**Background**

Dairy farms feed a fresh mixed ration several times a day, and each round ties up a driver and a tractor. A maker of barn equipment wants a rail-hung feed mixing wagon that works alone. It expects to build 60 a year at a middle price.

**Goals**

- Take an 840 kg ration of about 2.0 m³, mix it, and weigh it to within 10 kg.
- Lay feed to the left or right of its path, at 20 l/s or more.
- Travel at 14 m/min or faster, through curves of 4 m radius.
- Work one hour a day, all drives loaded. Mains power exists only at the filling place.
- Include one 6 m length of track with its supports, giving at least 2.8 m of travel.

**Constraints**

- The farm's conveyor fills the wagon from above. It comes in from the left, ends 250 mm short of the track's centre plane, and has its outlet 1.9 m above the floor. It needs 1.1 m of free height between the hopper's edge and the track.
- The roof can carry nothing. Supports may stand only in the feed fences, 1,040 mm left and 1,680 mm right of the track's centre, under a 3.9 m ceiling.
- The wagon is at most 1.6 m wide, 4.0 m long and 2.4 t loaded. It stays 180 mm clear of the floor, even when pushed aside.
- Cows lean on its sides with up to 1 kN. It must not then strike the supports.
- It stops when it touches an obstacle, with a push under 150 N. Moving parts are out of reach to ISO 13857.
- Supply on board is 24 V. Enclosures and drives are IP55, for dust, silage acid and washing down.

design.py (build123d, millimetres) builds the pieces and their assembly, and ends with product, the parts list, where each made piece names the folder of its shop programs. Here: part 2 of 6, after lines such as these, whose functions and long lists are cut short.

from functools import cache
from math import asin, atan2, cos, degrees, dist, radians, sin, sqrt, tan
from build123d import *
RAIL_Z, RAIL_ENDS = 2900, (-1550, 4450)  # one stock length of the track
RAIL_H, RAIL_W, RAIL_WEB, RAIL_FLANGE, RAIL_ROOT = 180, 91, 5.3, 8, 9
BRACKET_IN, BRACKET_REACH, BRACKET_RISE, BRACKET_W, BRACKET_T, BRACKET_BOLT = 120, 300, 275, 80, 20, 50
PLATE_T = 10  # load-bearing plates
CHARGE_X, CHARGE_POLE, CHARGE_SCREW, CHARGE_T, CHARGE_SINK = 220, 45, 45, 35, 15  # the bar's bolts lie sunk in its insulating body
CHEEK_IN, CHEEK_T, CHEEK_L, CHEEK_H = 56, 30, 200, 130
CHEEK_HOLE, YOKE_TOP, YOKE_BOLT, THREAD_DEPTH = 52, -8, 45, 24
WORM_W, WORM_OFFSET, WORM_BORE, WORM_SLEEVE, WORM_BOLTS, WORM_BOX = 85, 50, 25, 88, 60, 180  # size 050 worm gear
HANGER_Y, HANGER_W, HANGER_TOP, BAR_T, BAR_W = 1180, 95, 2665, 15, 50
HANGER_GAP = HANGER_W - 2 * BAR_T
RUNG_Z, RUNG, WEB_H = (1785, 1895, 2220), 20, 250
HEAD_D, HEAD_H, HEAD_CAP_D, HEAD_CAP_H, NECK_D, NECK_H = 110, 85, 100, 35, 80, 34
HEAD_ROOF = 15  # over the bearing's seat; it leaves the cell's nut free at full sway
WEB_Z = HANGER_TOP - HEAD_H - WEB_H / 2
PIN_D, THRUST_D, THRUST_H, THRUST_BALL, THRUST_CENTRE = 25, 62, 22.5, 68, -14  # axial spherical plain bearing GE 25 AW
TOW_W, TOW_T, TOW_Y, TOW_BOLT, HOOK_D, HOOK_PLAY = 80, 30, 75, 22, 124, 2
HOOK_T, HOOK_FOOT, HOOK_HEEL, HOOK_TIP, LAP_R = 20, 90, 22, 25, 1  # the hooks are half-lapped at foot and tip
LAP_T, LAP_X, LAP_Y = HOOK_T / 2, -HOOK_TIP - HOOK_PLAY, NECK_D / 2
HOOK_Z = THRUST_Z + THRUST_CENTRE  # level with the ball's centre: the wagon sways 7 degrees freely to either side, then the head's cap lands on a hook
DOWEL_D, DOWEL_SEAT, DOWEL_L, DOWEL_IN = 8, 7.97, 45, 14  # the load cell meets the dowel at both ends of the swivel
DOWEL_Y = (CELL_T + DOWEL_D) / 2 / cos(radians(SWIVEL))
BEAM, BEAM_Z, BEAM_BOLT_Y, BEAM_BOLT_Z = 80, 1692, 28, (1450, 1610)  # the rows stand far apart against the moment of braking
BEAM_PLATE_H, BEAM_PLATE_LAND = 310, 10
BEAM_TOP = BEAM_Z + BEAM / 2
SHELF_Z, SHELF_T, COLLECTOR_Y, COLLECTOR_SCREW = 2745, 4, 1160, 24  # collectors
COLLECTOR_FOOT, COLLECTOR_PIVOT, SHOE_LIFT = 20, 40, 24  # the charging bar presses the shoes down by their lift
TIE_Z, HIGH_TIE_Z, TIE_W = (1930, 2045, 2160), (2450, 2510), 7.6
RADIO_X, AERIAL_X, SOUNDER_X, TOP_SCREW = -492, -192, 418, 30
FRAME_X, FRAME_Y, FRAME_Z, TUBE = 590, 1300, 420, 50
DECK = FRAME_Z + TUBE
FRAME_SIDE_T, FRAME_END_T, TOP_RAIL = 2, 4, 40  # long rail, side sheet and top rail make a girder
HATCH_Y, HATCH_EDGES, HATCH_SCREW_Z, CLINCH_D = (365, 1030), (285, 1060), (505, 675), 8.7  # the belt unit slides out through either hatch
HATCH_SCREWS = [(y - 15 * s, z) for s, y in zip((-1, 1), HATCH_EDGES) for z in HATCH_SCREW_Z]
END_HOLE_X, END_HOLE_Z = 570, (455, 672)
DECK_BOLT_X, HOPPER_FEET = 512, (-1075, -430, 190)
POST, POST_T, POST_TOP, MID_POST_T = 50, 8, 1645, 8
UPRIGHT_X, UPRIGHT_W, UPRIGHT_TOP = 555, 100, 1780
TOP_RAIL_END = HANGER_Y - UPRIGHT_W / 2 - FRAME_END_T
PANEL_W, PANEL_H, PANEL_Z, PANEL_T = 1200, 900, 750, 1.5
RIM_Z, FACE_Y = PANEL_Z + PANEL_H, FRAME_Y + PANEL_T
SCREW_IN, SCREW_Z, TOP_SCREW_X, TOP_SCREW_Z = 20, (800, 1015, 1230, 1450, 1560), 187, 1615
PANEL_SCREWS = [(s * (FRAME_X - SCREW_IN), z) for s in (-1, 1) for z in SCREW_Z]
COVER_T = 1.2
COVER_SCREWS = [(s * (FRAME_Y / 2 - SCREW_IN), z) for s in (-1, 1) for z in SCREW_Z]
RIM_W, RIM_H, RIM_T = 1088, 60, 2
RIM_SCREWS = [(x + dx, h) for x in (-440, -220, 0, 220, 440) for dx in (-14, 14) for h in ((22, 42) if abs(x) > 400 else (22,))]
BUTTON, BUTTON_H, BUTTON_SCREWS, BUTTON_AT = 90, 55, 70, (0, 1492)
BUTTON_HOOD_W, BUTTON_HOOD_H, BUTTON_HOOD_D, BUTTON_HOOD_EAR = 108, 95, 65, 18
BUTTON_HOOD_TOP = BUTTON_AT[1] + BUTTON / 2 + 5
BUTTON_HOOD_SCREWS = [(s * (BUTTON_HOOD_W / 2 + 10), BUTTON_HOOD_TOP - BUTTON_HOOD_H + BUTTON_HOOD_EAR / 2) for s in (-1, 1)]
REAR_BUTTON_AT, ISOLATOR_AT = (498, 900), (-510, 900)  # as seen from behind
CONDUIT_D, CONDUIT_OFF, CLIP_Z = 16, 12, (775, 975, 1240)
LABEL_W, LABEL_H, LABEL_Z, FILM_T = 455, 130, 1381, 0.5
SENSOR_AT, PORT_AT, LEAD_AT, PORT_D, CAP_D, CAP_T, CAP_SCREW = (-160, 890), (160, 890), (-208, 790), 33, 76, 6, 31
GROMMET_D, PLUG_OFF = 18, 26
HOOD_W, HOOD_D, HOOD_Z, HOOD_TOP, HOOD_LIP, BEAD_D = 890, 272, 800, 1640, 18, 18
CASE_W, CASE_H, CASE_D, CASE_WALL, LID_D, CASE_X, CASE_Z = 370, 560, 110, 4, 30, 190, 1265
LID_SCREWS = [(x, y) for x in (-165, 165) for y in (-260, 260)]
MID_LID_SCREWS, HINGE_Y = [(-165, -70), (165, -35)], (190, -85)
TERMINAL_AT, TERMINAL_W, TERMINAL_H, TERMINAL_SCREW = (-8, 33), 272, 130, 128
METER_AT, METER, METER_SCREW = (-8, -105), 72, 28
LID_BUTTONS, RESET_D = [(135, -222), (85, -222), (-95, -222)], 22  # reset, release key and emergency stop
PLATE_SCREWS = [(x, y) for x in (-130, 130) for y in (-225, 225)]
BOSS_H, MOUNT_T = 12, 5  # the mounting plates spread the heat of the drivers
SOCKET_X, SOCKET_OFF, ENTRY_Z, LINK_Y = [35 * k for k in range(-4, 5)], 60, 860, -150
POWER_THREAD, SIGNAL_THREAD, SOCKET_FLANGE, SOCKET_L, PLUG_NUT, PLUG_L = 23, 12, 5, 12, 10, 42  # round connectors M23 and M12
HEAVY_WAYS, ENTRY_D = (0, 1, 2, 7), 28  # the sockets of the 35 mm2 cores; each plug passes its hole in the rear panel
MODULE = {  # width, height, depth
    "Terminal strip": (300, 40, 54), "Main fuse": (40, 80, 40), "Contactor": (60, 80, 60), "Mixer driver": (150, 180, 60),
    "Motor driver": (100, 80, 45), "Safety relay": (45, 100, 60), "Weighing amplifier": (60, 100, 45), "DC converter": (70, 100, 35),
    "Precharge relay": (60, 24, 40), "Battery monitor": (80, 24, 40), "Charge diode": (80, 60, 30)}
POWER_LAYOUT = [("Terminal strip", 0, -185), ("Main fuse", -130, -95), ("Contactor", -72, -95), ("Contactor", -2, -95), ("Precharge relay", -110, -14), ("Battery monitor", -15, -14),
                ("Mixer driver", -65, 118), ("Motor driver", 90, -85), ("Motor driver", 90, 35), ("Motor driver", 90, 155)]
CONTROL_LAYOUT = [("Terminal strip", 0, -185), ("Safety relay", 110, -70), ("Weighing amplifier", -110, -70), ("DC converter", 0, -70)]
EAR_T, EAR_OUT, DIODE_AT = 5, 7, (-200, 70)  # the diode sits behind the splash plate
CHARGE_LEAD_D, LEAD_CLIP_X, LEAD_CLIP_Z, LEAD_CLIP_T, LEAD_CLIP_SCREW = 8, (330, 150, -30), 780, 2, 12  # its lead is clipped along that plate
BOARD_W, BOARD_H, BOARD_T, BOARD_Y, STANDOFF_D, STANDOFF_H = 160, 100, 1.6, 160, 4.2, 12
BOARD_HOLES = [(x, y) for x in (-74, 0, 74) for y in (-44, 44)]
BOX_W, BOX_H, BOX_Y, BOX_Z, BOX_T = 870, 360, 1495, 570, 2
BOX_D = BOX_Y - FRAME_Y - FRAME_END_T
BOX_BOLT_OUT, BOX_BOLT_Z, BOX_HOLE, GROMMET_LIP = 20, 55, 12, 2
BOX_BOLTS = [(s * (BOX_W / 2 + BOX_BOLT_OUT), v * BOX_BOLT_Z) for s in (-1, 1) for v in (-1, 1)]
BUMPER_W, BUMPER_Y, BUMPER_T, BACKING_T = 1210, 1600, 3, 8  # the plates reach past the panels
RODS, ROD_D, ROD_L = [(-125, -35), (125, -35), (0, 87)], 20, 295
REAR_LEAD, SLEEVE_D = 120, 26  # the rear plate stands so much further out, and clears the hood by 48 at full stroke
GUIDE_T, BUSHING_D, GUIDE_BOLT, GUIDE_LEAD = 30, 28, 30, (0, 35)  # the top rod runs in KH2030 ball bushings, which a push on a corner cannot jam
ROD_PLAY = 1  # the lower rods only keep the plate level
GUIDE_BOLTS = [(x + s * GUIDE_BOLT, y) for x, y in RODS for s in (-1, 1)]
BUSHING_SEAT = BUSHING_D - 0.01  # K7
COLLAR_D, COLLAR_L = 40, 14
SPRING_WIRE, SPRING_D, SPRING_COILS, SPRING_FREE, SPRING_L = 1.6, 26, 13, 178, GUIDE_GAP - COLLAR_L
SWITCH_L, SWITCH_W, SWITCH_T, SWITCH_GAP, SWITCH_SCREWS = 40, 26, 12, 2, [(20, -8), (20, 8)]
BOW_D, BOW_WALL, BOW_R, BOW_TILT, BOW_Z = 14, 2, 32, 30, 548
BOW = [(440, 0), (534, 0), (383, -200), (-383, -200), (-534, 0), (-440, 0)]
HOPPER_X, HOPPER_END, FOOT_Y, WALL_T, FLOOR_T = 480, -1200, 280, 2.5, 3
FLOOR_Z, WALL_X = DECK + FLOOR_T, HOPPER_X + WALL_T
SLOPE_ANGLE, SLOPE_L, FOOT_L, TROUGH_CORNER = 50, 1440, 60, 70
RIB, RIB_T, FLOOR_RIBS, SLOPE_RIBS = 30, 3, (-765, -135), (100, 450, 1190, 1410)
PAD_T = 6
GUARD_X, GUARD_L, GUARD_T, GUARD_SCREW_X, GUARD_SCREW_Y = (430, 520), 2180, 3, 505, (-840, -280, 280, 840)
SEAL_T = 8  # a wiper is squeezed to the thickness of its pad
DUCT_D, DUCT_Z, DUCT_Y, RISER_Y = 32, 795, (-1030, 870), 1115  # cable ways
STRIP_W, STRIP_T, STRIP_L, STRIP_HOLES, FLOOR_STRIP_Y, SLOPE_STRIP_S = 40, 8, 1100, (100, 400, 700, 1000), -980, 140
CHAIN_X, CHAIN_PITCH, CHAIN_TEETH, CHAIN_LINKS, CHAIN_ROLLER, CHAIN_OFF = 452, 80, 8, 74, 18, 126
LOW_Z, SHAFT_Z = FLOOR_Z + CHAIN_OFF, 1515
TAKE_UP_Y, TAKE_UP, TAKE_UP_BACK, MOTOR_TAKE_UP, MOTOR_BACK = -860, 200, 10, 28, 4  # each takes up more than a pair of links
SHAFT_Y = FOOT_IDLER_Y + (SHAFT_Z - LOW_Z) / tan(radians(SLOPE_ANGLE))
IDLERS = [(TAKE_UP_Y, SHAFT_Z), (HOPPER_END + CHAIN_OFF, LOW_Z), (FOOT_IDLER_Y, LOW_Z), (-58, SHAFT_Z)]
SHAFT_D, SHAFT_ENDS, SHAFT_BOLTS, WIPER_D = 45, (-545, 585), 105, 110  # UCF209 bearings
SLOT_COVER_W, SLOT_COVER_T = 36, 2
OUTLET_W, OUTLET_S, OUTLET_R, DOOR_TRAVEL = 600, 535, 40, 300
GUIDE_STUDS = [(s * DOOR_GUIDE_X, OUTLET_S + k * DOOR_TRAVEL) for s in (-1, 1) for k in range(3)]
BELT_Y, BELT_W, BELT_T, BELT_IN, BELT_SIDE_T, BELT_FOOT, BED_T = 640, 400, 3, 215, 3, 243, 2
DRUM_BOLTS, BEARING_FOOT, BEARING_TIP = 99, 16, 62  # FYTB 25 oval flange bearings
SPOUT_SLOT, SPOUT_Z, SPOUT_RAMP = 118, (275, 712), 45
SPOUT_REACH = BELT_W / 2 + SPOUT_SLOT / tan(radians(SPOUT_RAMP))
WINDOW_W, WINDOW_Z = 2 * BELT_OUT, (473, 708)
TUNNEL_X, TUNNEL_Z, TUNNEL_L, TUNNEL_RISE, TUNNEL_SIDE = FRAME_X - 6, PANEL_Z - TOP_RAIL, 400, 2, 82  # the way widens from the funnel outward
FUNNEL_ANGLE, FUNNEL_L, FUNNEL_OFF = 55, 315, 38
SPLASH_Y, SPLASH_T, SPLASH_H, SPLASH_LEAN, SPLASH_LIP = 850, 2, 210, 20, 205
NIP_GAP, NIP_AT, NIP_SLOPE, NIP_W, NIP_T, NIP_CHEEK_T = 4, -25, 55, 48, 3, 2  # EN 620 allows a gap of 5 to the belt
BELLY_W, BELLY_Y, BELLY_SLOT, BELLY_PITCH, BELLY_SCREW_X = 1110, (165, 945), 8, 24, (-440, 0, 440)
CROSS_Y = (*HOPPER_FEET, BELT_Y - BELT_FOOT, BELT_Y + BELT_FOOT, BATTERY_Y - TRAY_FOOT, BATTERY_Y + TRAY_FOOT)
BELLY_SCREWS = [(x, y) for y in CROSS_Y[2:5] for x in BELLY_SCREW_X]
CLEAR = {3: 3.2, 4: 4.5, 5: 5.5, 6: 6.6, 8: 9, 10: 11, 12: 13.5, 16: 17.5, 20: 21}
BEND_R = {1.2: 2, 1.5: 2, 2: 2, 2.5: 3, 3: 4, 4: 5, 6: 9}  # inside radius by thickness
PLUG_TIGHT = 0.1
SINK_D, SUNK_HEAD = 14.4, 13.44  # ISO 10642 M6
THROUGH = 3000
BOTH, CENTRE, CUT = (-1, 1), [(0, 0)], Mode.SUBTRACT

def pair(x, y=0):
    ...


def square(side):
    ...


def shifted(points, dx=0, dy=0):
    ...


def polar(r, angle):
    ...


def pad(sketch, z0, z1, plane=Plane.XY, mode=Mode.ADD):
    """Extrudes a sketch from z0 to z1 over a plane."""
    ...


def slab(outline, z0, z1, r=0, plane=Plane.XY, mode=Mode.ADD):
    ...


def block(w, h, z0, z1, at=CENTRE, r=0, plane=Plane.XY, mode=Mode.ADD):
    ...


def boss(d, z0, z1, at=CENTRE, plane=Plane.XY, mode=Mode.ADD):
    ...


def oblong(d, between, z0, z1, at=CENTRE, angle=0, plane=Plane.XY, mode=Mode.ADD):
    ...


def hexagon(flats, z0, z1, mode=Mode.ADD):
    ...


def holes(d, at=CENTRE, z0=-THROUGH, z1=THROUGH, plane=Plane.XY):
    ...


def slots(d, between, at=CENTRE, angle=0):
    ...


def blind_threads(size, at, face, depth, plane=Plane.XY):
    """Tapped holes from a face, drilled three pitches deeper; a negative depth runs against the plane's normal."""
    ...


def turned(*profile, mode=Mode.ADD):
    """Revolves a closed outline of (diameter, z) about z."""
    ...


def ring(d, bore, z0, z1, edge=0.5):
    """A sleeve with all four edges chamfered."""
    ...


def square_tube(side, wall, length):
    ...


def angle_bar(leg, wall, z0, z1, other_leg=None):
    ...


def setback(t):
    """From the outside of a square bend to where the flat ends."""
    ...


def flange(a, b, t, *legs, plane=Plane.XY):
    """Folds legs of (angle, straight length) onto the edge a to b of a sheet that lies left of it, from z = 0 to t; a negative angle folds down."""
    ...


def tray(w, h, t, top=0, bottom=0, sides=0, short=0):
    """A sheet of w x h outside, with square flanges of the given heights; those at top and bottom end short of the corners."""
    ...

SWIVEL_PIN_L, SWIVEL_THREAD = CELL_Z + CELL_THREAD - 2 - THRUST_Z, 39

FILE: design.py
def make_swivel_pin():
    shank, shoulder, tip = PIN_D - 0.04, THRUST_H, SWIVEL_PIN_L
    with BuildPart() as piece:
        turned((0, -12), (42, -12), (44, -11), (44, 0), (shank, 0), (shank, shoulder - 1), (24, shoulder), (24, tip - 1.5), (21, tip), (0, tip))
        holes(6, [(0, -6)], plane=Plane.YZ)  # for a tommy bar
    return piece.part


def make_thrust_race():  # the convex shaft washer
    with BuildPart() as piece:
        boss(54, 0, THRUST_H)
        with Locations((0, 0, THRUST_CENTRE)):
            Sphere(THRUST_BALL / 2, mode=Mode.INTERSECT)
        holes(PIN_D)
    return piece.part


def make_thrust_seat():
    with BuildPart() as piece:
        ring(THRUST_D, 35, 6, THRUST_H)
        with Locations((0, 0, THRUST_CENTRE)):
            Sphere(THRUST_BALL / 2, mode=CUT)
    return piece.part


def make_tow_arm():
    """Leads drive, brake and side forces past the load cell."""
    with BuildPart() as piece:
        block(TOW_W, TOW_T, 0, RAIL_Z + YOKE_TOP - CHEEK_T - HOOK_Z - LAP_T)
        blind_threads(16, pair(TOW_BOLT), 0, THREAD_DEPTH)
    return piece.part


def make_tow_hook():
    """Two, one turned over, close to a flush collar round the hanger's neck.
    They carry no weight, but stop the sway both ways, and catch the head's cap if the weighing link breaks."""
    bore, back = NECK_D + 2 * HOOK_PLAY, -HOOK_D / 2
    with BuildPart() as piece:
        boss(HOOK_D, -LAP_T, LAP_T)
        block(HOOK_D, HOOK_D, -LAP_T, LAP_T, [(HOOK_D / 2 + HOOK_TIP, 0)], mode=CUT)
        block(HOOK_FOOT, TOW_Y, -LAP_T, LAP_T, [(0, TOW_Y / 2 + HOOK_HEEL)], r=10)
        slab([(0, 0), (0, TOW_Y), (-HOOK_FOOT / 2, TOW_Y), (back, LAP_Y), (back, 0)], -LAP_T, LAP_T)  # the bow is widest where it steps down to the foot
        slots(bore, HOOK_D, [(HOOK_D / 2, 0)])
        for step, plane in ((LAP_X, Plane.XZ), (LAP_Y, Plane.YZ)):
            block(HOOK_D, HOOK_T, -HOOK_D, HOOK_D, [(step + HOOK_D / 2, -LAP_T)], r=LAP_R, plane=plane, mode=CUT)
        holes(CLEAR[16], pair(TOW_BOLT, TOW_Y))
    return piece.part


def make_stop_dowel():
    with BuildPart() as piece:
        boss(DOWEL_D, 0, DOWEL_L)
        chamfer(piece.edges().filter_by(GeomType.CIRCLE), 0.8)
    return piece.part


def make_hanger_head():
    roof, cap, foot, seat = -HEAD_ROOF, -HEAD_CAP_H, -HEAD_CAP_H - NECK_H, THRUST_D + 0.1
    with BuildPart() as piece:
        turned((41, 0), (HEAD_CAP_D - 8, 0), (HEAD_CAP_D, -4), (HEAD_CAP_D, foot), (HEAD_D - 2, foot), (HEAD_D, foot - 1), (HEAD_D, -HEAD_H),
               (HANGER_GAP, -HEAD_H), (HANGER_GAP, roof - 20), (seat, roof - 17), (seat, roof), (40, roof), (40, -0.5))
        turned((NECK_D, cap), (HEAD_D, cap), (HEAD_D, foot), (NECK_D, foot), mode=CUT)
        holes(DOWEL_SEAT, [(0, DOWEL_Y)])
    return piece.part


def make_hanger_bar():
    with BuildPart() as piece:
        block(BAR_T, BAR_W, 0, HANGER_TOP - HEAD_H - BEAM_TOP - PLATE_T)
    return piece.part


def make_hanger_rung():
    with BuildPart() as piece:
        block(RUNG, RUNG, -HANGER_GAP / 2, HANGER_GAP / 2)
    return piece.part


def make_hanger_web():
    with BuildPart() as piece:
        block(HANGER_W - BAR_T, WEB_H, 0, 5, r=3)
        block(48, 56, 0, 5, [(0, WEB_H / 2)], r=4, mode=CUT)  # lets the spherical bearing in
        block(20, 12, 0, 5, [p for z in HIGH_TIE_Z for p in pair((HANGER_W - BAR_T) / 2, z + TIE_W / 2 - WEB_Z)], r=2, mode=CUT)
    return piece.part


def make_hanger_foot():
    with BuildPart() as piece:
        block(150, 60, 0, PLATE_T, r=5)
    return piece.part


def make_crossbeam():
    with BuildPart() as piece:
        square_tube(BEAM, 5, 2 * (UPRIGHT_X - PLATE_T))
        holes(5, [(RIM_Z + h - BEAM_Z, x) for x, h in RIM_SCREWS], -BEAM, 0, Plane.YZ)
        holes(5, [(x + s * TOP_SCREW, 0) for x in (RADIO_X, SOUNDER_X) for s in BOTH], 0, BEAM, Plane.ZX)
    return piece.part


def make_beam_plate():
    with BuildPart() as piece:
        block(UPRIGHT_W, BEAM_PLATE_H, 0, PLATE_T, [(0, BEAM_PLATE_LAND - BEAM_PLATE_H / 2)], r=3)
        holes(CLEAR[12], [p for z in BEAM_BOLT_Z for p in pair(BEAM_BOLT_Y, z - BEAM_TOP)])
    return piece.part


def make_collector_shelf():
    top = -setback(SHELF_T)
    with BuildPart() as piece:
        slab([(35, -220), (55, -220), (112, -118), (218, -102), (278, -20), (278, top), (123, top), (72, -80), (66, -145), (54, -167), (35, -167)], 0, SHELF_T)
        flange((278, top), (160, top), SHELF_T, (90, 80))
        holes(CLEAR[6], [(HANGER_Y + BAR_W / 2 + SHELF_T - COLLECTOR_Y + e * COLLECTOR_SCREW, CHARGE_X) for e in BOTH], -10, 1, Plane.ZX)
    return piece.part


def make_collector_foot():  # with the terminals and the arm's spring
    with BuildPart() as piece:
        block(70, 70, 0, COLLECTOR_FOOT, r=4)
        block(8, 26, COLLECTOR_FOOT, COLLECTOR_PIVOT + 12, pair(31))
        boss(8, -30, 30, [(0, COLLECTOR_PIVOT)], Plane.YZ)
        holes(CLEAR[6], [(0, s * COLLECTOR_SCREW) for s in BOTH])
    return piece.part


def make_collector_arm():  # with two copper-graphite shoes
    top = RAIL_Z + (RAIL_H - BRACKET_W) / 2 - CHARGE_T + SHOE_LIFT - SHELF_Z - COLLECTOR_PIVOT
    with BuildPart() as piece:
        boss(20, -26.9, 26.9, plane=Plane.YZ)
        block(2 * CHARGE_POLE, 24, top - 22, top - 12, [(0, -118)])
        for s in BOTH:
            x = s * CHARGE_POLE
            slab([(-7, -5), (7, 5), (-110, top - 14), (-126, top - 20)], 20 * s - 6, 20 * s + 6, plane=Plane.YZ)
            slab([(-160, top - 22), (-80, top - 22), (-80, top - 8), (-100, top), (-140, top), (-160, top - 8)], x - 10, x + 10, plane=Plane.YZ)
        holes(8.1, plane=Plane.YZ)
    return piece.part


def make_cable_tie(cable_d):
    """Runs round a hanger bar and the cables on its +x face."""
    wide = BAR_T + cable_d + 0.5
    with BuildPart() as piece:
        block(wide + 3, BAR_W + 3, 0, TIE_W, [(wide / 2, 0)], r=1.5)
        block(wide, BAR_W, 0, TIE_W, [(wide / 2, 0)], mode=CUT)
    return piece.part


def make_radio():
    with BuildPart() as piece:
        block(100, 70, 0, 48, r=6)
        fillet(piece.edges().group_by(Axis.Z)[-1], 3)
        holes(CLEAR[5], pair(TOP_SCREW))
        holes(11, pair(TOP_SCREW), 4)
    return piece.part


def make_aerial():
    with BuildPart() as piece:
        turned((0, 0), (40, 0), (40, 10), (10, 16), (8, 400), (0, 400))
    return piece.part


def make_sounder():
    with BuildPart() as piece:
        turned((0, 0), (144, 0), (144, 26), (130, 34), (60, 42), (0, 42))
        holes(CLEAR[5], pair(TOP_SCREW))
        holes(11, pair(TOP_SCREW), 4)
    return piece.part


# Frame

def make_long_rail():
    with BuildPart() as piece:
        square_tube(TUBE, 4, 2 * FRAME_Y)
    return piece.part


def make_top_rail():
    with BuildPart() as piece:
        square_tube(TOP_RAIL, 3, 2 * TOP_RAIL_END)
    return piece.part


def make_rail_cap():
    with BuildPart() as piece:
        block(TOP_RAIL, TOP_RAIL, 0, FRAME_END_T, r=6)
    return piece.part


def make_cross_member():
    with BuildPart() as piece:
        square_tube(TUBE, 3, 2 * (FRAME_X - TUBE))
        holes(CLEAR[10], pair(DECK_BOLT_X), plane=Plane.ZX)
        holes(6, [(x, 0) for x in BELLY_SCREW_X], -TUBE, 0, Plane.ZX)
    return piece.part


def make_corner_post():
    with BuildPart() as piece:
        angle_bar(POST, POST_T, 0, POST_TOP - DECK)
        holes(8, [(SCREW_IN, z - DECK) for z in SCREW_Z], plane=Plane.YZ)
        holes(8, [(z - DECK, SCREW_IN) for z in SCREW_Z], plane=Plane.ZX)
    return piece.part


def make_middle_post():
    with BuildPart() as piece:
        block(MID_POST_T, 70, 0, POST_TOP - PANEL_Z)
        holes(8, [p for z in SCREW_Z for p in pair(SCREW_IN, z - PANEL_Z)], plane=Plane.YZ)
    return piece.part


def make_top_bar():
    with BuildPart() as piece:
        angle_bar(POST, POST_T, POST - FRAME_X, FRAME_X - POST)
        holes(8, [(POST_TOP - TOP_SCREW_Z, s * TOP_SCREW_X) for s in BOTH], plane=Plane.YZ)
    return piece.part


def make_upright():
    with BuildPart() as piece:
        block(PLATE_T, UPRIGHT_W, 0, UPRIGHT_TOP - DECK)
        holes(CLEAR[12], [p for z in BEAM_BOLT_Z for p in pair(BEAM_BOLT_Y, z - DECK)], plane=Plane.YZ)
    return piece.part


SKIN_H = PANEL_Z - FRAME_Z


def make_frame_side():
    top = PANEL_Z - TOP_RAIL
    with BuildPart() as piece:
        block(2 * FRAME_Y, SKIN_H, 0, FRAME_SIDE_T, [(0, FRAME_Z + SKIN_H / 2)])
        slab([(HATCH_Y[0], DECK - 3), (HATCH_Y[1], DECK - 3), (HATCH_Y[1], top), (HATCH_Y[0], top)], 0, FRAME_SIDE_T, r=10, mode=CUT)
        holes(CLINCH_D, HATCH_SCREWS)
    return piece.part


def make_frame_end():
    with BuildPart() as piece:
        block(2 * (FRAME_X + FRAME_SIDE_T), SKIN_H, 0, FRAME_END_T, [(0, FRAME_Z + SKIN_H / 2 - BOX_Z)], r=3)
        holes(ROD_D + 4, RODS)
        holes(BOX_HOLE, [GUIDE_LEAD])
        holes(CLEAR[8], GUIDE_BOLTS + BOX_BOLTS)
        holes(8, [p for z in END_HOLE_Z for p in pair(END_HOLE_X, z - BOX_Z)])
    return piece.part


# Fixed guards

def make_hatch_plate():
    """Its tongue is the inner wall of the spout."""
    with BuildPart() as piece:
        block(HATCH_EDGES[1] - HATCH_EDGES[0], SKIN_H - 40, 0, FRAME_SIDE_T, [(sum(HATCH_EDGES) / 2, FRAME_Z + SKIN_H / 2)], r=10)
        block(2 * SPOUT_REACH + 16, SPOUT_Z[1] - SPOUT_Z[0], 0, FRAME_SIDE_T, [(BELT_Y, sum(SPOUT_Z) / 2)], r=5)
        block(WINDOW_W, WINDOW_Z[1] - WINDOW_Z[0], 0, FRAME_SIDE_T, [(BELT_Y, sum(WINDOW_Z) / 2)], r=3, mode=CUT)
        holes(CLEAR[6], HATCH_SCREWS)
    return piece.part


def make_spout():
    """Open only downward. Its ramps turn a cow's head aside, whichever way the wagon runs."""
    ramp = (SPOUT_SLOT - BEND_R[PANEL_T] * (1 - cos(radians(SPOUT_RAMP)))) / sin(radians(SPOUT_RAMP))
    with BuildPart() as piece:
        block(BELT_W, SPOUT_Z[1] - SPOUT_Z[0], 0, PANEL_T, [(0, sum(SPOUT_Z) / 2)])
        for s in BOTH:
            flange(*[(s * BELT_W / 2, z) for z in SPOUT_Z[::s]], PANEL_T, (SPOUT_RAMP, ramp))
    return piece.part


def make_spout_lid():
    out = SPOUT_SLOT + PANEL_T
    with BuildPart() as piece:
        slab([(0, -SPOUT_REACH - 4), (out, -BELT_W / 2 - 2), (out, BELT_W / 2 + 2), (0, SPOUT_REACH + 4)], 0, PANEL_T)
    return piece.part


def behind_partition(z, off):
    return FOOT_Y + (z - FLOOR_Z) / tan(radians(SLOPE_ANGLE)) + off / sin(radians(SLOPE_ANGLE))


def make_right_funnel():
    """Leads the feed to the middle of the belt, and roofs the belt from there to the window; its fold strikes the feed off 116 high."""
    bend, lean, front, wall = BEND_R[PANEL_T], FUNNEL_ANGLE - TUNNEL_RISE, BELT_Y - BELT_IN, WALL_X + 8 - TUNNEL_X
    low, high = (behind_partition(TUNNEL_Z - 10 + polar(along, FUNNEL_ANGLE)[1], FUNNEL_OFF) for along in (0, FUNNEL_L))
    slope = Plane(Pos(-TUNNEL_L, 0, PANEL_T + bend) * Rot(0, -lean, 0))
    with BuildPart() as piece:
        slab([(0, front), (0, SPLASH_Y), (-TUNNEL_L, SPLASH_Y), (-TUNNEL_L, behind_partition(TUNNEL_Z, 5)), (wall, behind_partition(TUNNEL_Z, 18)), (wall, front)], 0, PANEL_T)
        flange((wall, front), (0, front), PANEL_T, (-90, TUNNEL_SIDE - setback(PANEL_T)))
        flange((-TUNNEL_L, SPLASH_Y), (-TUNNEL_L, low), PANEL_T, (180 - lean, FUNNEL_L))
        slab([(0, low), (FUNNEL_L, low), (FUNNEL_L, high)], bend, bend + PANEL_T, plane=slope, mode=CUT)  # clears the partition's rib and the door guide
    return piece.part


def make_left_funnel():
    right = make_right_funnel()
    with BuildPart() as piece:
        mirror(right, Plane.YZ)
    return piece.part


def make_splash_plate():
    """The funnel's rear wall: keeps the feed from batteries and drives, and ties the top rails. The door's actuator passes through its lip."""
    rail, lip, gap = FRAME_X - TOP_RAIL, OUTLET_W / 2 + 10, 32
    half = [(440, -60), (440, -TOP_RAIL - TUNNEL_SIDE), (TUNNEL_X, -TOP_RAIL - TUNNEL_SIDE), (TUNNEL_X, -TOP_RAIL), (rail, -TOP_RAIL), (rail, 0), (460, 0), (380, SPLASH_H)]
    with BuildPart() as piece:
        slab(half + [(-u, v) for u, v in reversed(half)], 0, SPLASH_T)
        for a, b, length in ((lip, gap, SPLASH_LIP), (gap, -gap, 20), (-gap, -lip, SPLASH_LIP)):
            flange((a, SPLASH_H), (b, SPLASH_H), SPLASH_T, (SPLASH_LEAN, length))
        holes(CLEAR[4], [(-x, z) for x, z in module_screws("Charge diode", *DIODE_AT)])
        holes(CLEAR[4], [(-x, LEAD_CLIP_Z + LEAD_CLIP_SCREW - PANEL_Z) for x in LEAD_CLIP_X])
    return piece.part


def make_nip_guard():
    """Shuts the gap between the belt's end and the long rail, and sheds the feed into the spout."""
    with BuildPart() as piece:
        block(NIP_W, 2 * (BELT_IN - NIP_CHEEK_T), 0, NIP_T, [(NIP_W / 2, 0)])
    return piece.part


def make_nip_cheek():
    """Sits on the bolts of a drum's bearing, so that the guard keeps its gap when the belt is tensioned."""
    with BuildPart() as piece:
        slab([(-62, 13), (-62, -35), (10, -35), (35, -61), (74, -61), (74, 13)], 0, NIP_CHEEK_T, r=3)
        slots(WORM_BORE + 5, 40, [(0, 20)], 90)
        holes(CLEAR[10], pair(DRUM_BOLTS / 2))
    return piece.part


def make_belly_plate():
    """Shuts the frame under the belt; crumbs and wash water fall through its slots."""
    with BuildPart() as piece:
        block(BELLY_W, BELLY_Y[1] - BELLY_Y[0], 0, PANEL_T, [(0, sum(BELLY_Y) / 2)], r=10)
        slots(BELLY_SLOT, 180, [(k * BELLY_PITCH, BELT_Y + 105 * s) for k in range(-22, 23) for s in BOTH], 90)
        holes(CLEAR[6], BELLY_SCREWS)
        holes(28, [p for y in CROSS_Y[2:5] for p in pair(DECK_BOLT_X, y)])
    return piece.part


# Panels and their fittings

PANEL_MID = PANEL_Z + PANEL_H / 2


def panel_holes(d, at):
    """Places are as seen from outside, with heights from the floor."""
    holes(d, [(-u, z - PANEL_MID) for u, z in at])


def end_panel(button_at):
    """Its top reaches back to the rim, and is notched round the uprights."""
    tray(PANEL_W, PANEL_H, PANEL_T, top=FACE_Y - HANGER_Y - BEAM / 2 - RIM_T, sides=12, short=2)
    block(PANEL_W - RIM_W, 20, FACE_Y - HANGER_Y - UPRIGHT_W / 2 - 1, THROUGH, pair(PANEL_W / 2, PANEL_H / 2), mode=CUT)
    panel_holes(CLEAR[8], PANEL_SCREWS)
    panel_holes(CLEAR[4], shifted(square(BUTTON_SCREWS), *button_at))
    panel_holes(GROMMET_D, [button_at])


def make_front_panel():
    with BuildPart() as piece:
        end_panel(BUTTON_AT)
        panel_holes(CLEAR[8], pair(TOP_SCREW_X, TOP_SCREW_Z))
        panel_holes(PORT_D, [SENSOR_AT, PORT_AT])
        panel_holes(GROMMET_D, [LEAD_AT])
        panel_holes(CLEAR[4], shifted(pair(CAP_SCREW), *PORT_AT) + BUTTON_HOOD_SCREWS)
        panel_holes(CLEAR[5], [(0, z) for z in CLIP_Z])
    return piece.part


VENT_AT, TYPE_PLATE_AT = (-113, 1608), (172, 1602)


def make_rear_panel():
    with BuildPart() as piece:
        end_panel(REAR_BUTTON_AT)
        panel_holes(PORT_D, [ISOLATOR_AT])
        panel_holes(GROMMET_D, [VENT_AT])
        for s in BOTH:
            panel_holes(CLEAR[6], shifted(LID_SCREWS, s * CASE_X, CASE_Z))
            panel_holes(ENTRY_D, [(s * CASE_X + x, ENTRY_Z) for x in SOCKET_X])
    return piece.part


def make_side_cover():
    with BuildPart() as piece:
        tray(FRAME_Y - 4, PANEL_H - 8, COVER_T, top=18, bottom=18, short=POST + 2)
        panel_holes(CLEAR[8], COVER_SCREWS)
    return piece.part

def make_rim():
    with BuildPart() as piece:
        tray(RIM_W, RIM_H, RIM_T, bottom=65)
        holes(CLEAR[5], shifted(RIM_SCREWS, 0, -RIM_H / 2))
    return piece.part


def make_label():
    with BuildPart() as piece:
        block(LABEL_W, LABEL_H, 0, FILM_T, r=2)
    return piece.part


def make_type_plate():
    with BuildPart() as piece:
        block(116, 28, 0, FILM_T, r=2)
    return piece.part


def make_vent_plug():
    with BuildPart() as piece:
        turned((0, -PANEL_T - 2), (GROMMET_D + 2, -PANEL_T - 2), (GROMMET_D + 2, -PANEL_T), (GROMMET_D, -PANEL_T), (GROMMET_D, 0), (34, 0), (32, 5), (18, 9), (0, 9))
    return piece.part


def make_button_hood():
    back = setback(PANEL_T)
    with BuildPart() as piece:
        tray(BUTTON_HOOD_W, BUTTON_HOOD_D, PANEL_T, sides=BUTTON_HOOD_H, short=back)
        for s in BOTH:
            ear = [(s * z, BUTTON_HOOD_D / 2 - back) for z in (BUTTON_HOOD_H, BUTTON_HOOD_H - BUTTON_HOOD_EAR)][::s]
            flange(*ear, PANEL_T, (-90, BUTTON_HOOD_EAR - back), plane=Plane((s * BUTTON_HOOD_W / 2, 0, 0), (0, 0, s), (-s, 0, 0)))
        holes(CLEAR[4], [(BUTTON_HOOD_TOP - z, x) for x, z in BUTTON_HOOD_SCREWS], plane=Plane.ZX)
    return piece.part


def make_stop_button():
    with BuildPart() as piece:
        block(BUTTON, BUTTON, 0, BUTTON_H, r=7)
        fillet(piece.edges().group_by(Axis.Z)[-1], 3)
        holes(CLEAR[4], square(BUTTON_SCREWS))
        holes(9, square(BUTTON_SCREWS), BUTTON_H - 3)
        holes(26, CENTRE, 0, 3)
        holes(22, CENTRE, BUTTON_H - 15)
        boss(22, -BUTTON / 2 - 16, -BUTTON / 2, [(CONDUIT_OFF, 0)], Plane.ZX)  # the conduit's gland
        holes(CONDUIT_D + 0.4, [(CONDUIT_OFF, 0)], -BUTTON, 8 - BUTTON / 2, Plane.ZX)
    return piece.part


def make_stop_knob():
    with BuildPart() as piece:
        turned((0, -15), (22, -15), (22, 12), (44, 14), (44, 22), (34, 27), (0, 29))
    return piece.part


def make_conduit():
    with BuildPart() as piece:
        boss(CONDUIT_D, GROMMET_LIP, BUTTON_AT[1] - BUTTON / 2 - PANEL_Z + 6)
        holes(CONDUIT_D - 2)
    return piece.part


def make_conduit_clip():
    with BuildPart() as piece:
        block(26, 16, 0, CONDUIT_OFF + 5, r=3)
        holes(CONDUIT_D, [(CONDUIT_OFF, 0)], plane=Plane.ZX)
        boss(5, -10, 0)
    return piece.part


def make_feed_sensor():
    with BuildPart() as piece:
        boss(48, 0, 38)
        fillet(piece.edges().sort_by(Axis.Z)[-1], 6)
        boss(32, -FACE_Y - HOPPER_END, 0)
        block(14, 14, PLUG_OFF - 7, PLUG_OFF + 7, [(-24, 0)])
    return piece.part


PLUG_TAIL = 74


def make_sensor_plug():
    with BuildPart() as piece:
        block(34, 62, PLUG_OFF - 14, PLUG_OFF + 12, [(0, -23)], r=3)
        boss(24, -64, -54, [(PLUG_OFF, 0)], Plane.ZX)
        boss(16, -PLUG_TAIL, -64, [(PLUG_OFF, 0)], Plane.ZX)
    return piece.part


def make_port_cap():
    with BuildPart() as piece:
        turned((0, -4), (PORT_D - 2, -4), (PORT_D - 1, -3.5), (PORT_D - 1, 0), (CAP_D, 0), (CAP_D, CAP_T - 2), (CAP_D - 4, CAP_T), (16, CAP_T), (12, CAP_T + 2), (0, CAP_T + 2))
        holes(CLEAR[4], pair(CAP_SCREW))
    return piece.part


def make_grommet(hole):
    with BuildPart() as piece:
        turned((13, 2.5), (hole + 2, 2.5), (hole + 5, 0), (hole, 0), (hole, -PANEL_T), (hole + 3, -PANEL_T), (hole, -PANEL_T - 2.5), (13, -PANEL_T - 2.5))
    return piece.part


# Cabinet

def make_hood_tray():
    """Roof and floor of the surround."""
    with BuildPart() as piece:
        tray(HOOD_W, HOOD_D, PANEL_T, top=HOOD_LIP, sides=HOOD_LIP, short=1)
    return piece.part


HOOD_SIDE_H = HOOD_TOP - 2 * HOOD_LIP - HOOD_Z


def make_hood_side():
    with BuildPart() as piece:
        tray(HOOD_SIDE_H, HOOD_D, PANEL_T, top=HOOD_LIP)
    return piece.part


BEAD_W, BEAD_H = HOOD_W - BEAD_D, HOOD_TOP - HOOD_Z - BEAD_D


def hood_bead(length):
    """A side of the mitred tube frame that rounds the hood's mouth."""
    boss(BEAD_D, -length / 2 - BEAD_D, length / 2 + BEAD_D)
    holes(BEAD_D - 2 * PANEL_T)
    for s in BOTH:
        split(bisect_by=Plane((0, 0, s * length / 2), z_dir=(1, 0, -s)))


def make_hood_rail():
    with BuildPart() as piece:
        hood_bead(BEAD_W)
    return piece.part


def make_hood_stile():
    with BuildPart() as piece:
        hood_bead(BEAD_H)
    return piece.part


def enclosure(hinge_side, lid_screws):
    block(CASE_W, CASE_H, 0, CASE_D, r=14)
    block(CASE_W - 2 * CASE_WALL, CASE_H - 2 * CASE_WALL, CASE_WALL, CASE_D, r=10, mode=CUT)
    block(28, 34, CASE_WALL, CASE_D, [(x + (4 if x > 0 else -4), y) for x, y in lid_screws], r=10)
    boss(20, CASE_WALL, BOSS_H, PLATE_SCREWS)
    block(22, 60, CASE_D - 24, CASE_D, [(hinge_side * (CASE_W / 2 + 9), y) for y in HINGE_Y], r=3)
    holes(10, lid_screws, CASE_D - 22)
    holes(6, PLATE_SCREWS, 2, BOSS_H)  # blind brass inserts, so that no screw passes the seal
    holes(6, LID_SCREWS, 0, 14)
    holes(20, [(SOCKET_OFF, x) for x in SOCKET_X], -CASE_H / 2, CASE_WALL - CASE_H / 2, Plane.ZX)
    holes(32, [(LINK_Y, SOCKET_OFF)], *sorted((0, -hinge_side * CASE_W)), Plane.YZ)


def lid(hinge_side, lid_screws):
    block(CASE_W, CASE_H, 0, LID_D, r=14)
    fillet(edges().group_by(Axis.Z)[-1], 3)
    block(CASE_W - 2 * CASE_WALL, CASE_H - 2 * CASE_WALL, 0, LID_D - CASE_WALL, r=10, mode=CUT)
    boss(38, 0, LID_D - CASE_WALL, lid_screws)
    block(14, 56, 0, 20, [(hinge_side * (CASE_W / 2 + 5), y) for y in HINGE_Y], r=3)
    holes(36, lid_screws, LID_D - 3)
    holes(CLEAR[10], lid_screws)


def make_power_enclosure():
    with BuildPart() as piece:
        enclosure(1, LID_SCREWS)
    return piece.part


def make_control_enclosure():
    with BuildPart() as piece:
        enclosure(-1, LID_SCREWS + MID_LID_SCREWS)
    return piece.part


def make_power_lid():
    with BuildPart() as piece:
        lid(1, LID_SCREWS)
    return piece.part


METER_SCREWS = [(-METER_SCREW, -METER_SCREW), (METER_SCREW, METER_SCREW)]
INSTRUMENT_SCREWS = shifted(pair(TERMINAL_SCREW), *TERMINAL_AT) + shifted(METER_SCREWS, *METER_AT)


def make_control_lid():
    with BuildPart() as piece:
        lid(-1, LID_SCREWS + MID_LID_SCREWS)
        block(TERMINAL_W - 31, TERMINAL_H - 19, 0, LID_D, [TERMINAL_AT], mode=CUT)
        holes(METER - 11, [METER_AT])
        holes(RESET_D + 0.5, LID_BUTTONS)
        holes(CLEAR[4], INSTRUMENT_SCREWS)
    return piece.part


def make_lid_screw():
    with BuildPart() as piece:
        turned((0, -47), (10, -47), (10, 0), (34, 0), (34, 4), (30, 6), (18, 6), (16, 4), (0, 4))
        block(14, 2.5, 1, 6, mode=CUT)
    return piece.part


DISPLAY = (126, 54, [(-43, 8)])
KEYPAD = [(-98, -56), (124, -56), (124, 52), (28, 52), (28, -26), (-98, -26)]


def make_terminal():
    with BuildPart() as piece:
        block(TERMINAL_W, TERMINAL_H, 0, 10, r=4)
        chamfer(piece.edges().group_by(Axis.Z)[-1], 2)
        block(TERMINAL_W - 32, TERMINAL_H - 20, -40, 0)
        block(*DISPLAY[:2], 7, 10, DISPLAY[2], mode=CUT)
        slab(KEYPAD, 8, 10, mode=CUT)
        boss(5, 10, 11, [(-118, 12), (-118, 26)])  # status lamps
        holes(4, pair(TERMINAL_SCREW), 0, 7.5)
    return piece.part


def make_terminal_display():
    with BuildPart() as piece:
        block(*DISPLAY[:2], 7, 9, DISPLAY[2])
    return piece.part


def make_terminal_keypad():
    with BuildPart() as piece:
        slab(KEYPAD, 8, 9)
        block(19, 17, 9, 11.5, [(41 + 23 * i, -44 + 21 * k) for i in range(4) for k in range(5) if k or i == 1], r=2)
        block(42, 17, 9, 11.5, [(98.5, -44)], r=2)
        block(26, 20, 9, 11.5, [(-80 + 30 * i, -41) for i in range(4)], r=2)
    return piece.part


def make_meter():
    pivot = (0, -6)
    with BuildSketch() as ticks:
        with Locations(pivot), PolarLocations(30, 9, 45, 90, endpoint=True):
            Rectangle(5, 0.8)
    with BuildPart() as piece:
        block(METER, METER, 0, 12, r=3)
        block(METER - 8, 36, 10, 12, [(0, 14)], r=2, mode=CUT)
        pad(ticks.sketch, 9.7, 10, mode=CUT)
        block(1, 52, 10, 10.6, [pivot])  # needle
        boss(22, 10, 12, [pivot])
        boss(12, 12, 14, [(0, -14)])
        boss(METER - 12, -35, 0)
        holes(4, METER_SCREWS, 0, 7.5)
    return piece.part


def make_reset_button():
    with BuildPart() as piece:
        turned((0, -40), (RESET_D, -40), (RESET_D, 0), (30, 0), (29, 10), (23, 10), (23, 9), (0, 9))
    return piece.part


def make_release_switch():
    with BuildPart() as piece:
        turned((0, -40), (RESET_D, -40), (RESET_D, 0), (30, 0), (29, 14), (0, 14))
        block(3, 20, 14, 36, r=1)
    return piece.part


def make_lid_stop():
    with BuildPart() as piece:
        turned((0, -40), (RESET_D, -40), (RESET_D, 0), (30, 0), (30, 16), (40, 18), (40, 26), (30, 31), (0, 33))
    return piece.part


def module_screws(name, x=0, y=0):
    return [(x, y + s * (MODULE[name][1] / 2 + EAR_OUT)) for s in BOTH]


def mounting_plate(layout):
    block(306, 480, 0, MOUNT_T, r=5)
    holes(CLEAR[6], PLATE_SCREWS)
    holes(4, [p for item in layout for p in module_screws(*item)])


def make_power_plate():
    with BuildPart() as piece:
        mounting_plate(POWER_LAYOUT)
    return piece.part


def make_control_plate():
    with BuildPart() as piece:
        mounting_plate(CONTROL_LAYOUT)
        holes(STANDOFF_D, shifted(BOARD_HOLES, 0, BOARD_Y))
    return piece.part


def module(name):
    """Bought switchgear: a case on a foot with two screw ears, and a row of terminal screws"""
    w, h, depth = MODULE[name]
    count = int(w // 16)
    with BuildPart() as piece:
        block(min(w, 40), h + 4 * EAR_OUT, 0, EAR_T, r=4)
        block(w, h, 0, depth, r=2)
        block(8, 6, depth - 5, depth, [((k - (count - 1) / 2) * 14, h / 2 - 6) for k in range(count)], mode=CUT)
        holes(CLEAR[4], module_screws(name))
    return piece.part


def make_terminal_strip():
    return module("Terminal strip")


def make_main_fuse():
    return module("Main fuse")


def make_contactor():
    return module("Contactor")


def make_precharge_relay():
    return module("Precharge relay")


def make_battery_monitor():
    return module("Battery monitor")


def make_charge_diode():
    return module("Charge diode")


def make_cable_clip():
    d = CHARGE_LEAD_D + 2 * LEAD_CLIP_T
    with BuildPart() as piece:
        boss(d, -6, 6, [(0, d / 2)], Plane.YZ)
        block(12, LEAD_CLIP_SCREW + 6, 0, LEAD_CLIP_T, [(0, LEAD_CLIP_SCREW / 2 + 3)])
        holes(CHARGE_LEAD_D, [(0, d / 2)], plane=Plane.YZ)
        holes(CLEAR[4], [(0, LEAD_CLIP_SCREW)])
    return piece.part


def make_mixer_driver():
    return module("Mixer driver")


def make_motor_driver():
    return module("Motor driver")


def make_safety_relay():
    return module("Safety relay")


def make_weighing_amplifier():
    return module("Weighing amplifier")


def make_dc_converter():
    return module("DC converter")


def make_controller_board():
    with BuildPart() as piece:
        block(BOARD_W, BOARD_H, 0, BOARD_T)
        holes(CLEAR[3], BOARD_HOLES)
    return piece.part


def make_standoff():
    with BuildPart() as piece:
        boss(STANDOFF_D, 0, STANDOFF_H)
        holes(3)
    return piece.part


def make_socket(thread_d):
    with BuildPart() as piece:
        boss(20, -9, 0)
        hexagon(24, 0, SOCKET_FLANGE)
        boss(thread_d, SOCKET_FLANGE, SOCKET_FLANGE + SOCKET_L)
    return piece.part


def make_plug(thread_d, cable_d):  # its coupling nut lies under z = 0
    d = thread_d + 3
    with BuildPart() as piece:
        turned((0, 0), (thread_d, 0), (thread_d, -PLUG_NUT), (d, -PLUG_NUT), (d, 6), (d - 2, 6), (d - 2, PLUG_L - 12), (cable_d + 4, PLUG_L), (0, PLUG_L))
    return piece.part


def make_link_sleeve():  # seals the way between the enclosures
    gap = CASE_X - CASE_W / 2
    with BuildPart() as piece:
        boss(32, -gap - CASE_WALL, gap + CASE_WALL)
        boss(42, -gap, gap)
        holes(24)
    return piece.part


def make_isolator():
    with BuildPart() as piece:
        boss(60, 0, 14)
        oblong(16, 44, 14, 38)
        boss(32, -40, 0)
        boss(10, -60, -40, [(0, -10), (0, 10)])
    return piece.part


# Bumpers

def make_bumper_box():
    with BuildPart() as piece:
        tray(BOX_W, BOX_H, BOX_T, top=BOX_D, bottom=BOX_D)
        holes(ROD_D + 4, RODS)
        holes(CLEAR[8], GUIDE_BOLTS)
        holes(BOX_HOLE, [(BOX_Y - FACE_Y - CONDUIT_OFF, 0)], plane=Plane.ZX)  # under the conduit
    return piece.part


BOX_CHEEK_D = BOX_D - BOX_T


def make_box_cheek():
    with BuildPart() as piece:
        tray(BOX_H - 2 * BOX_T, BOX_CHEEK_D, BOX_T, top=38, short=98)
        chamfer(piece.edges().filter_by(Axis.Z).group_by(Axis.Y)[0], 3)
        holes(CLEAR[8], [(BOX_T + BOX_BOLT_OUT, s * BOX_BOLT_Z) for s in BOTH], plane=Plane.ZX)
    return piece.part


def make_bumper_plate():
    x, top, low = BUMPER_W / 2 - setback(BUMPER_T), BOX_H / 2 - setback(BUMPER_T), FRAME_Z - BOX_Z  # the ends cover the frame's corners
    half = [(366, -70), (366, -30), (470, -30), (496, -56), (496, low), (x, low), (x, top)]
    with BuildPart() as piece:
        slab(half + [(-u, v) for u, v in reversed(half)], 0, BUMPER_T)
        for a, b in (((x - 2, top), (2 - x, top)), ((x, low), (x, top - 2)), ((-x, top - 2), (-x, low))):
            flange(a, b, BUMPER_T, (90, 16))
        holes(CLEAR[10], RODS)
        holes(8, pair(x - 14, top - 8))  # it hangs by these in the pickling bath
        with BuildSketch():
            with Locations((0, 22)):
                Circle(16)
                Rectangle(32, 16, align=(Align.CENTER, Align.MAX), mode=CUT)
        extrude(amount=BUMPER_T, mode=CUT)
    return piece.part


def make_bumper_backing():
    low, high = RODS[0][1], RODS[2][1]
    with BuildPart() as piece:
        block(720, 60, 0, BACKING_T, [(0, low)], r=10)
        block(70, high - low + 28, 0, BACKING_T, [(0, (high + low + 28) / 2)], r=10)
        holes(CLEAR[10], RODS)
        holes(40, [(0, 30)])
    return piece.part


def make_bumper_bow():
    with BuildPart() as piece:
        with BuildLine() as path:
            FilletPolyline(*BOW, radius=BOW_R)
        with BuildSketch(Plane.YZ.offset(BOW[0][0])):
            Circle(BOW_D / 2)
            Circle(BOW_D / 2 - BOW_WALL, mode=CUT)
        sweep(path=path.wire())
    return piece.part


def make_bow_plug():
    bore = BOW_D - 2 * BOW_WALL + PLUG_TIGHT
    with BuildPart() as piece:
        turned((0, -10), (bore - 2, -10), (bore, -9), (bore, 0), (BOW_D - 0.5, 0), (BOW_D - 3, 3), (0, 3))
    return piece.part


def make_small_grommet(t):
    with BuildPart() as piece:
        turned((7, GROMMET_LIP), (CONDUIT_D, GROMMET_LIP), (CONDUIT_D, 0), (BOX_HOLE, 0), (BOX_HOLE, -t), (BOX_HOLE + 2, -t), (BOX_HOLE, -t - GROMMET_LIP), (7, -t - GROMMET_LIP))
    return piece.part


def bumper_rod(length):
    turned((0, 0), (ROD_D - 1, 0), (ROD_D, -0.5), (ROD_D, 3 - length), (ROD_D - 3, -length), (0, -length))
    blind_threads(10, CENTRE, 0, -24)


def make_bumper_rod():
    with BuildPart() as piece:
        bumper_rod(ROD_L)
    return piece.part


def make_long_bumper_rod():
    with BuildPart() as piece:
        bumper_rod(ROD_L + REAR_LEAD)
    return piece.part


def make_rod_sleeve():  # backs a rear stop collar, in its relief
    with BuildPart() as piece:
        boss(SLEEVE_D, 0, REAR_LEAD + 1)
        holes(ROD_D + ROD_PLAY)
    return piece.part


def make_guide_block():
    with BuildPart() as piece:
        block(84, 50, -GUIDE_T, 0)
        turned((0, 0), (BUSHING_SEAT + 1, 0), (BUSHING_SEAT, -0.5), (BUSHING_SEAT, -GUIDE_T), (0, -GUIDE_T), mode=CUT)
        holes(8, pair(GUIDE_BOLT))
    return piece.part


def make_rod_guide():  # also the seat of a spring or a switch
    with BuildPart() as piece:
        block(106, 50, -GUIDE_T, 0, [(11, 0)])
        holes(ROD_D + ROD_PLAY)
        holes(8, pair(GUIDE_BOLT))
        blind_threads(4, shifted(SWITCH_SCREWS, COLLAR_D / 2 + SWITCH_GAP), 0, -15)
    return piece.part


def make_ball_bushing():
    with BuildPart() as piece:
        ring(BUSHING_D, ROD_D + 0.04, -GUIDE_T, 0)
    return piece.part


SWITCH_X = RODS[1][0] - COLLAR_D / 2 - SWITCH_GAP


def make_rod_collar():  # relieved, so that only its rim meets the guide
    half, bore, relief = COLLAR_L / 2, ROD_D + 0.1, BUSHING_D + 3
    with BuildPart() as piece:
        turned((relief, -half), (COLLAR_D - 1, -half), (COLLAR_D, 0.5 - half), (COLLAR_D, half - 0.5), (COLLAR_D - 1, half), (bore + 1, half), (bore, half - 0.5),
               (bore, 1 - half), (relief - 2, 1 - half))
        holes(8, CENTRE, 0, COLLAR_D, Plane.YZ)
    return piece.part


def make_bumper_spring():
    with BuildPart() as piece:
        boss(SPRING_D, 0, SPRING_L)
        holes(SPRING_D - 2 * SPRING_WIRE)
    return piece.part


def make_proximity_switch():  # its sensing face is at x = 0
    with BuildPart() as piece:
        block(SWITCH_L, SWITCH_W, 0, SWITCH_T, [(SWITCH_L / 2, 0)], r=2)
        holes(CLEAR[4], SWITCH_SCREWS)
    return piece.part


# Hopper

def make_right_wall():
    back, land, rear = setback(WALL_T), 20, FRAME_Y - POST - 2
    front, top, rise = HOPPER_END - 12, RIM_Z - DECK - back, tan(radians(SLOPE_ANGLE))
    idlers = shifted(IDLERS, 0, -DECK)
    with BuildPart() as piece:
        slab([(front, back), (FOOT_Y + land, back), (rear, back + (rear - FOOT_Y - land) * rise), (rear, top), (front, top)], 0, WALL_T)
        flange((HOPPER_FEET[0] - 40, back), (FOOT_Y, back), WALL_T, (90, 48))
        flange((HANGER_Y + BEAM / 2, top), (front, top), WALL_T, (90, FRAME_X - HOPPER_X - back))
        block(400, 40, 42, 200, pair(RISER_Y + 185, top), mode=CUT)  # room for uprights and cables
        holes(CLEAR[10], [(DECK_BOLT_X - HOPPER_X, y) for y in HOPPER_FEET], 0, WALL_T, Plane.ZX)
        holes(CLEAR[8], [(GUARD_SCREW_X - HOPPER_X, y) for y in GUARD_SCREW_Y], top, THROUGH, Plane.ZX)
        holes(CLEAR[20], idlers[1:])
        slots(CLEAR[20], TAKE_UP + TAKE_UP_BACK, shifted(idlers[:1], (TAKE_UP_BACK - TAKE_UP) / 2))
        holes(SHAFT_D + 13, [(SHAFT_Y, SHAFT_Z - DECK)])
        holes(CLEAR[12], shifted(square(SHAFT_BOLTS), SHAFT_Y, SHAFT_Z - DECK))
    return piece.part


def make_left_wall():
    right = make_right_wall()
    with BuildPart() as piece:
        mirror(right, Plane.XY)
    return piece.part


def make_trough():
    trim = BEND_R[FLOOR_T] * tan(radians(22.5))
    front, rear = HOPPER_END + TROUGH_CORNER + trim, FOOT_Y - FOOT_L
    with BuildPart() as piece:
        slab([(-HOPPER_X, front), (HOPPER_X, front), (HOPPER_X, rear), (-HOPPER_X, rear)], 0, FLOOR_T)
        flange((-HOPPER_X, front), (HOPPER_X, front), FLOOR_T, (45, TROUGH_CORNER * sqrt(2) - 2 * trim), (45, RIM_Z - FLOOR_Z - TROUGH_CORNER - trim))
        holes(PORT_D + 7, [(SENSOR_AT[1] - DECK, SENSOR_AT[0])], plane=Plane.ZX)
        holes(CLEAR[6], [p for y in STRIP_HOLES for p in pair(CHAIN_X, FLOOR_STRIP_Y + y)])
    return piece.part


def make_partition():
    """Its head is folded up against the rim, and shuts the hopper off from the batteries and drives."""
    trim = BEND_R[FLOOR_T] * tan(radians(SLOPE_ANGLE / 2))
    head = RIM_Z - FLOOR_Z - SLOPE_L * sin(radians(SLOPE_ANGLE)) - BEND_R[FLOOR_T] * cos(radians(SLOPE_ANGLE))
    with BuildPart() as piece:
        slab([(-HOPPER_X, trim), (HOPPER_X, trim), (HOPPER_X, SLOPE_L), (-HOPPER_X, SLOPE_L)], 0, FLOOR_T)
        flange((-HOPPER_X, trim), (HOPPER_X, trim), FLOOR_T, (SLOPE_ANGLE, FOOT_L - trim))
        flange((HOPPER_X, SLOPE_L), (-HOPPER_X, SLOPE_L), FLOOR_T, (90 - SLOPE_ANGLE, head))
        block(OUTLET_W, DOOR_TRAVEL, 0, FLOOR_T, [(0, OUTLET_S + DOOR_TRAVEL / 2)], r=OUTLET_R, mode=CUT)
        holes(6, GUIDE_STUDS)
        holes(CLEAR[6], [p for s in STRIP_HOLES for p in pair(CHAIN_X, SLOPE_STRIP_S + s)])
    return piece.part


def make_hopper_rib():
    with BuildPart() as piece:
        angle_bar(RIB, RIB_T, -HOPPER_X, HOPPER_X)
    return piece.part


def make_cable_duct():
    with BuildPart() as piece:
        boss(DUCT_D, *DUCT_Y)
        holes(DUCT_D - 3)
    return piece.part


def make_duct_bush():
    bore = DUCT_D - 3 + PLUG_TIGHT
    with BuildPart() as piece:
        turned((25, -10), (bore - 1, -10), (bore, -9), (bore, 0), (DUCT_D - 1, 0), (DUCT_D - 1, 3), (27, 3), (25, 2))
    return piece.part


def make_post_rest():
    """Backs the top of the middle post when a cow leans on the covers."""
    reach = FRAME_X - MID_POST_T - WALL_X - 2
    with BuildPart() as piece:
        block(reach, 60, -PAD_T / 2, PAD_T / 2, [(reach / 2, 0)], r=2)
    return piece.part


def make_chain_guard():
    """Lies over the upper run of a chain and the nips of its wheels."""
    with BuildPart() as piece:
        block(GUARD_X[1] - GUARD_X[0], GUARD_L, 0, GUARD_T, [(sum(GUARD_X) / 2, 0)], r=10)
        holes(CLEAR[8], [(GUARD_SCREW_X, y) for y in GUARD_SCREW_Y])
    return piece.part


def make_sensor_seal():
    with BuildPart() as piece:
        boss(70, 0, SEAL_T)
        holes(PORT_D - 4)
    return piece.part


def make_wear_strip():
    with BuildPart() as piece:
        block(STRIP_W, STRIP_L, 0, STRIP_T, [(0, STRIP_L / 2)])
        with Locations(*[(0, y, STRIP_T) for y in STRIP_HOLES]):
            CounterSinkHole(CLEAR[6] / 2, SINK_D / 2, counter_sink_angle=90)
    return piece.part


def make_idler_pad():
    with BuildPart() as piece:
        block(120, 120, 0, PAD_T, r=15)
        holes(CLEAR[20])
    return piece.part


def make_take_up_pad():
    with BuildPart() as piece:
        block(TAKE_UP + 130, 100, 0, PAD_T, [(10 - TAKE_UP / 2, 0)], r=15)
        slots(CLEAR[20], TAKE_UP + TAKE_UP_BACK, [((TAKE_UP_BACK - TAKE_UP) / 2, 0)])
    return piece.part


def make_slot_cover():
    """Moves with the take-up block, and keeps the feed in."""
    with BuildPart() as piece:
        block(2 * (TAKE_UP + TAKE_UP_BACK) + 30, SLOT_COVER_W, 0, SLOT_COVER_T, r=5)
        holes(CLEAR[20])
    return piece.part
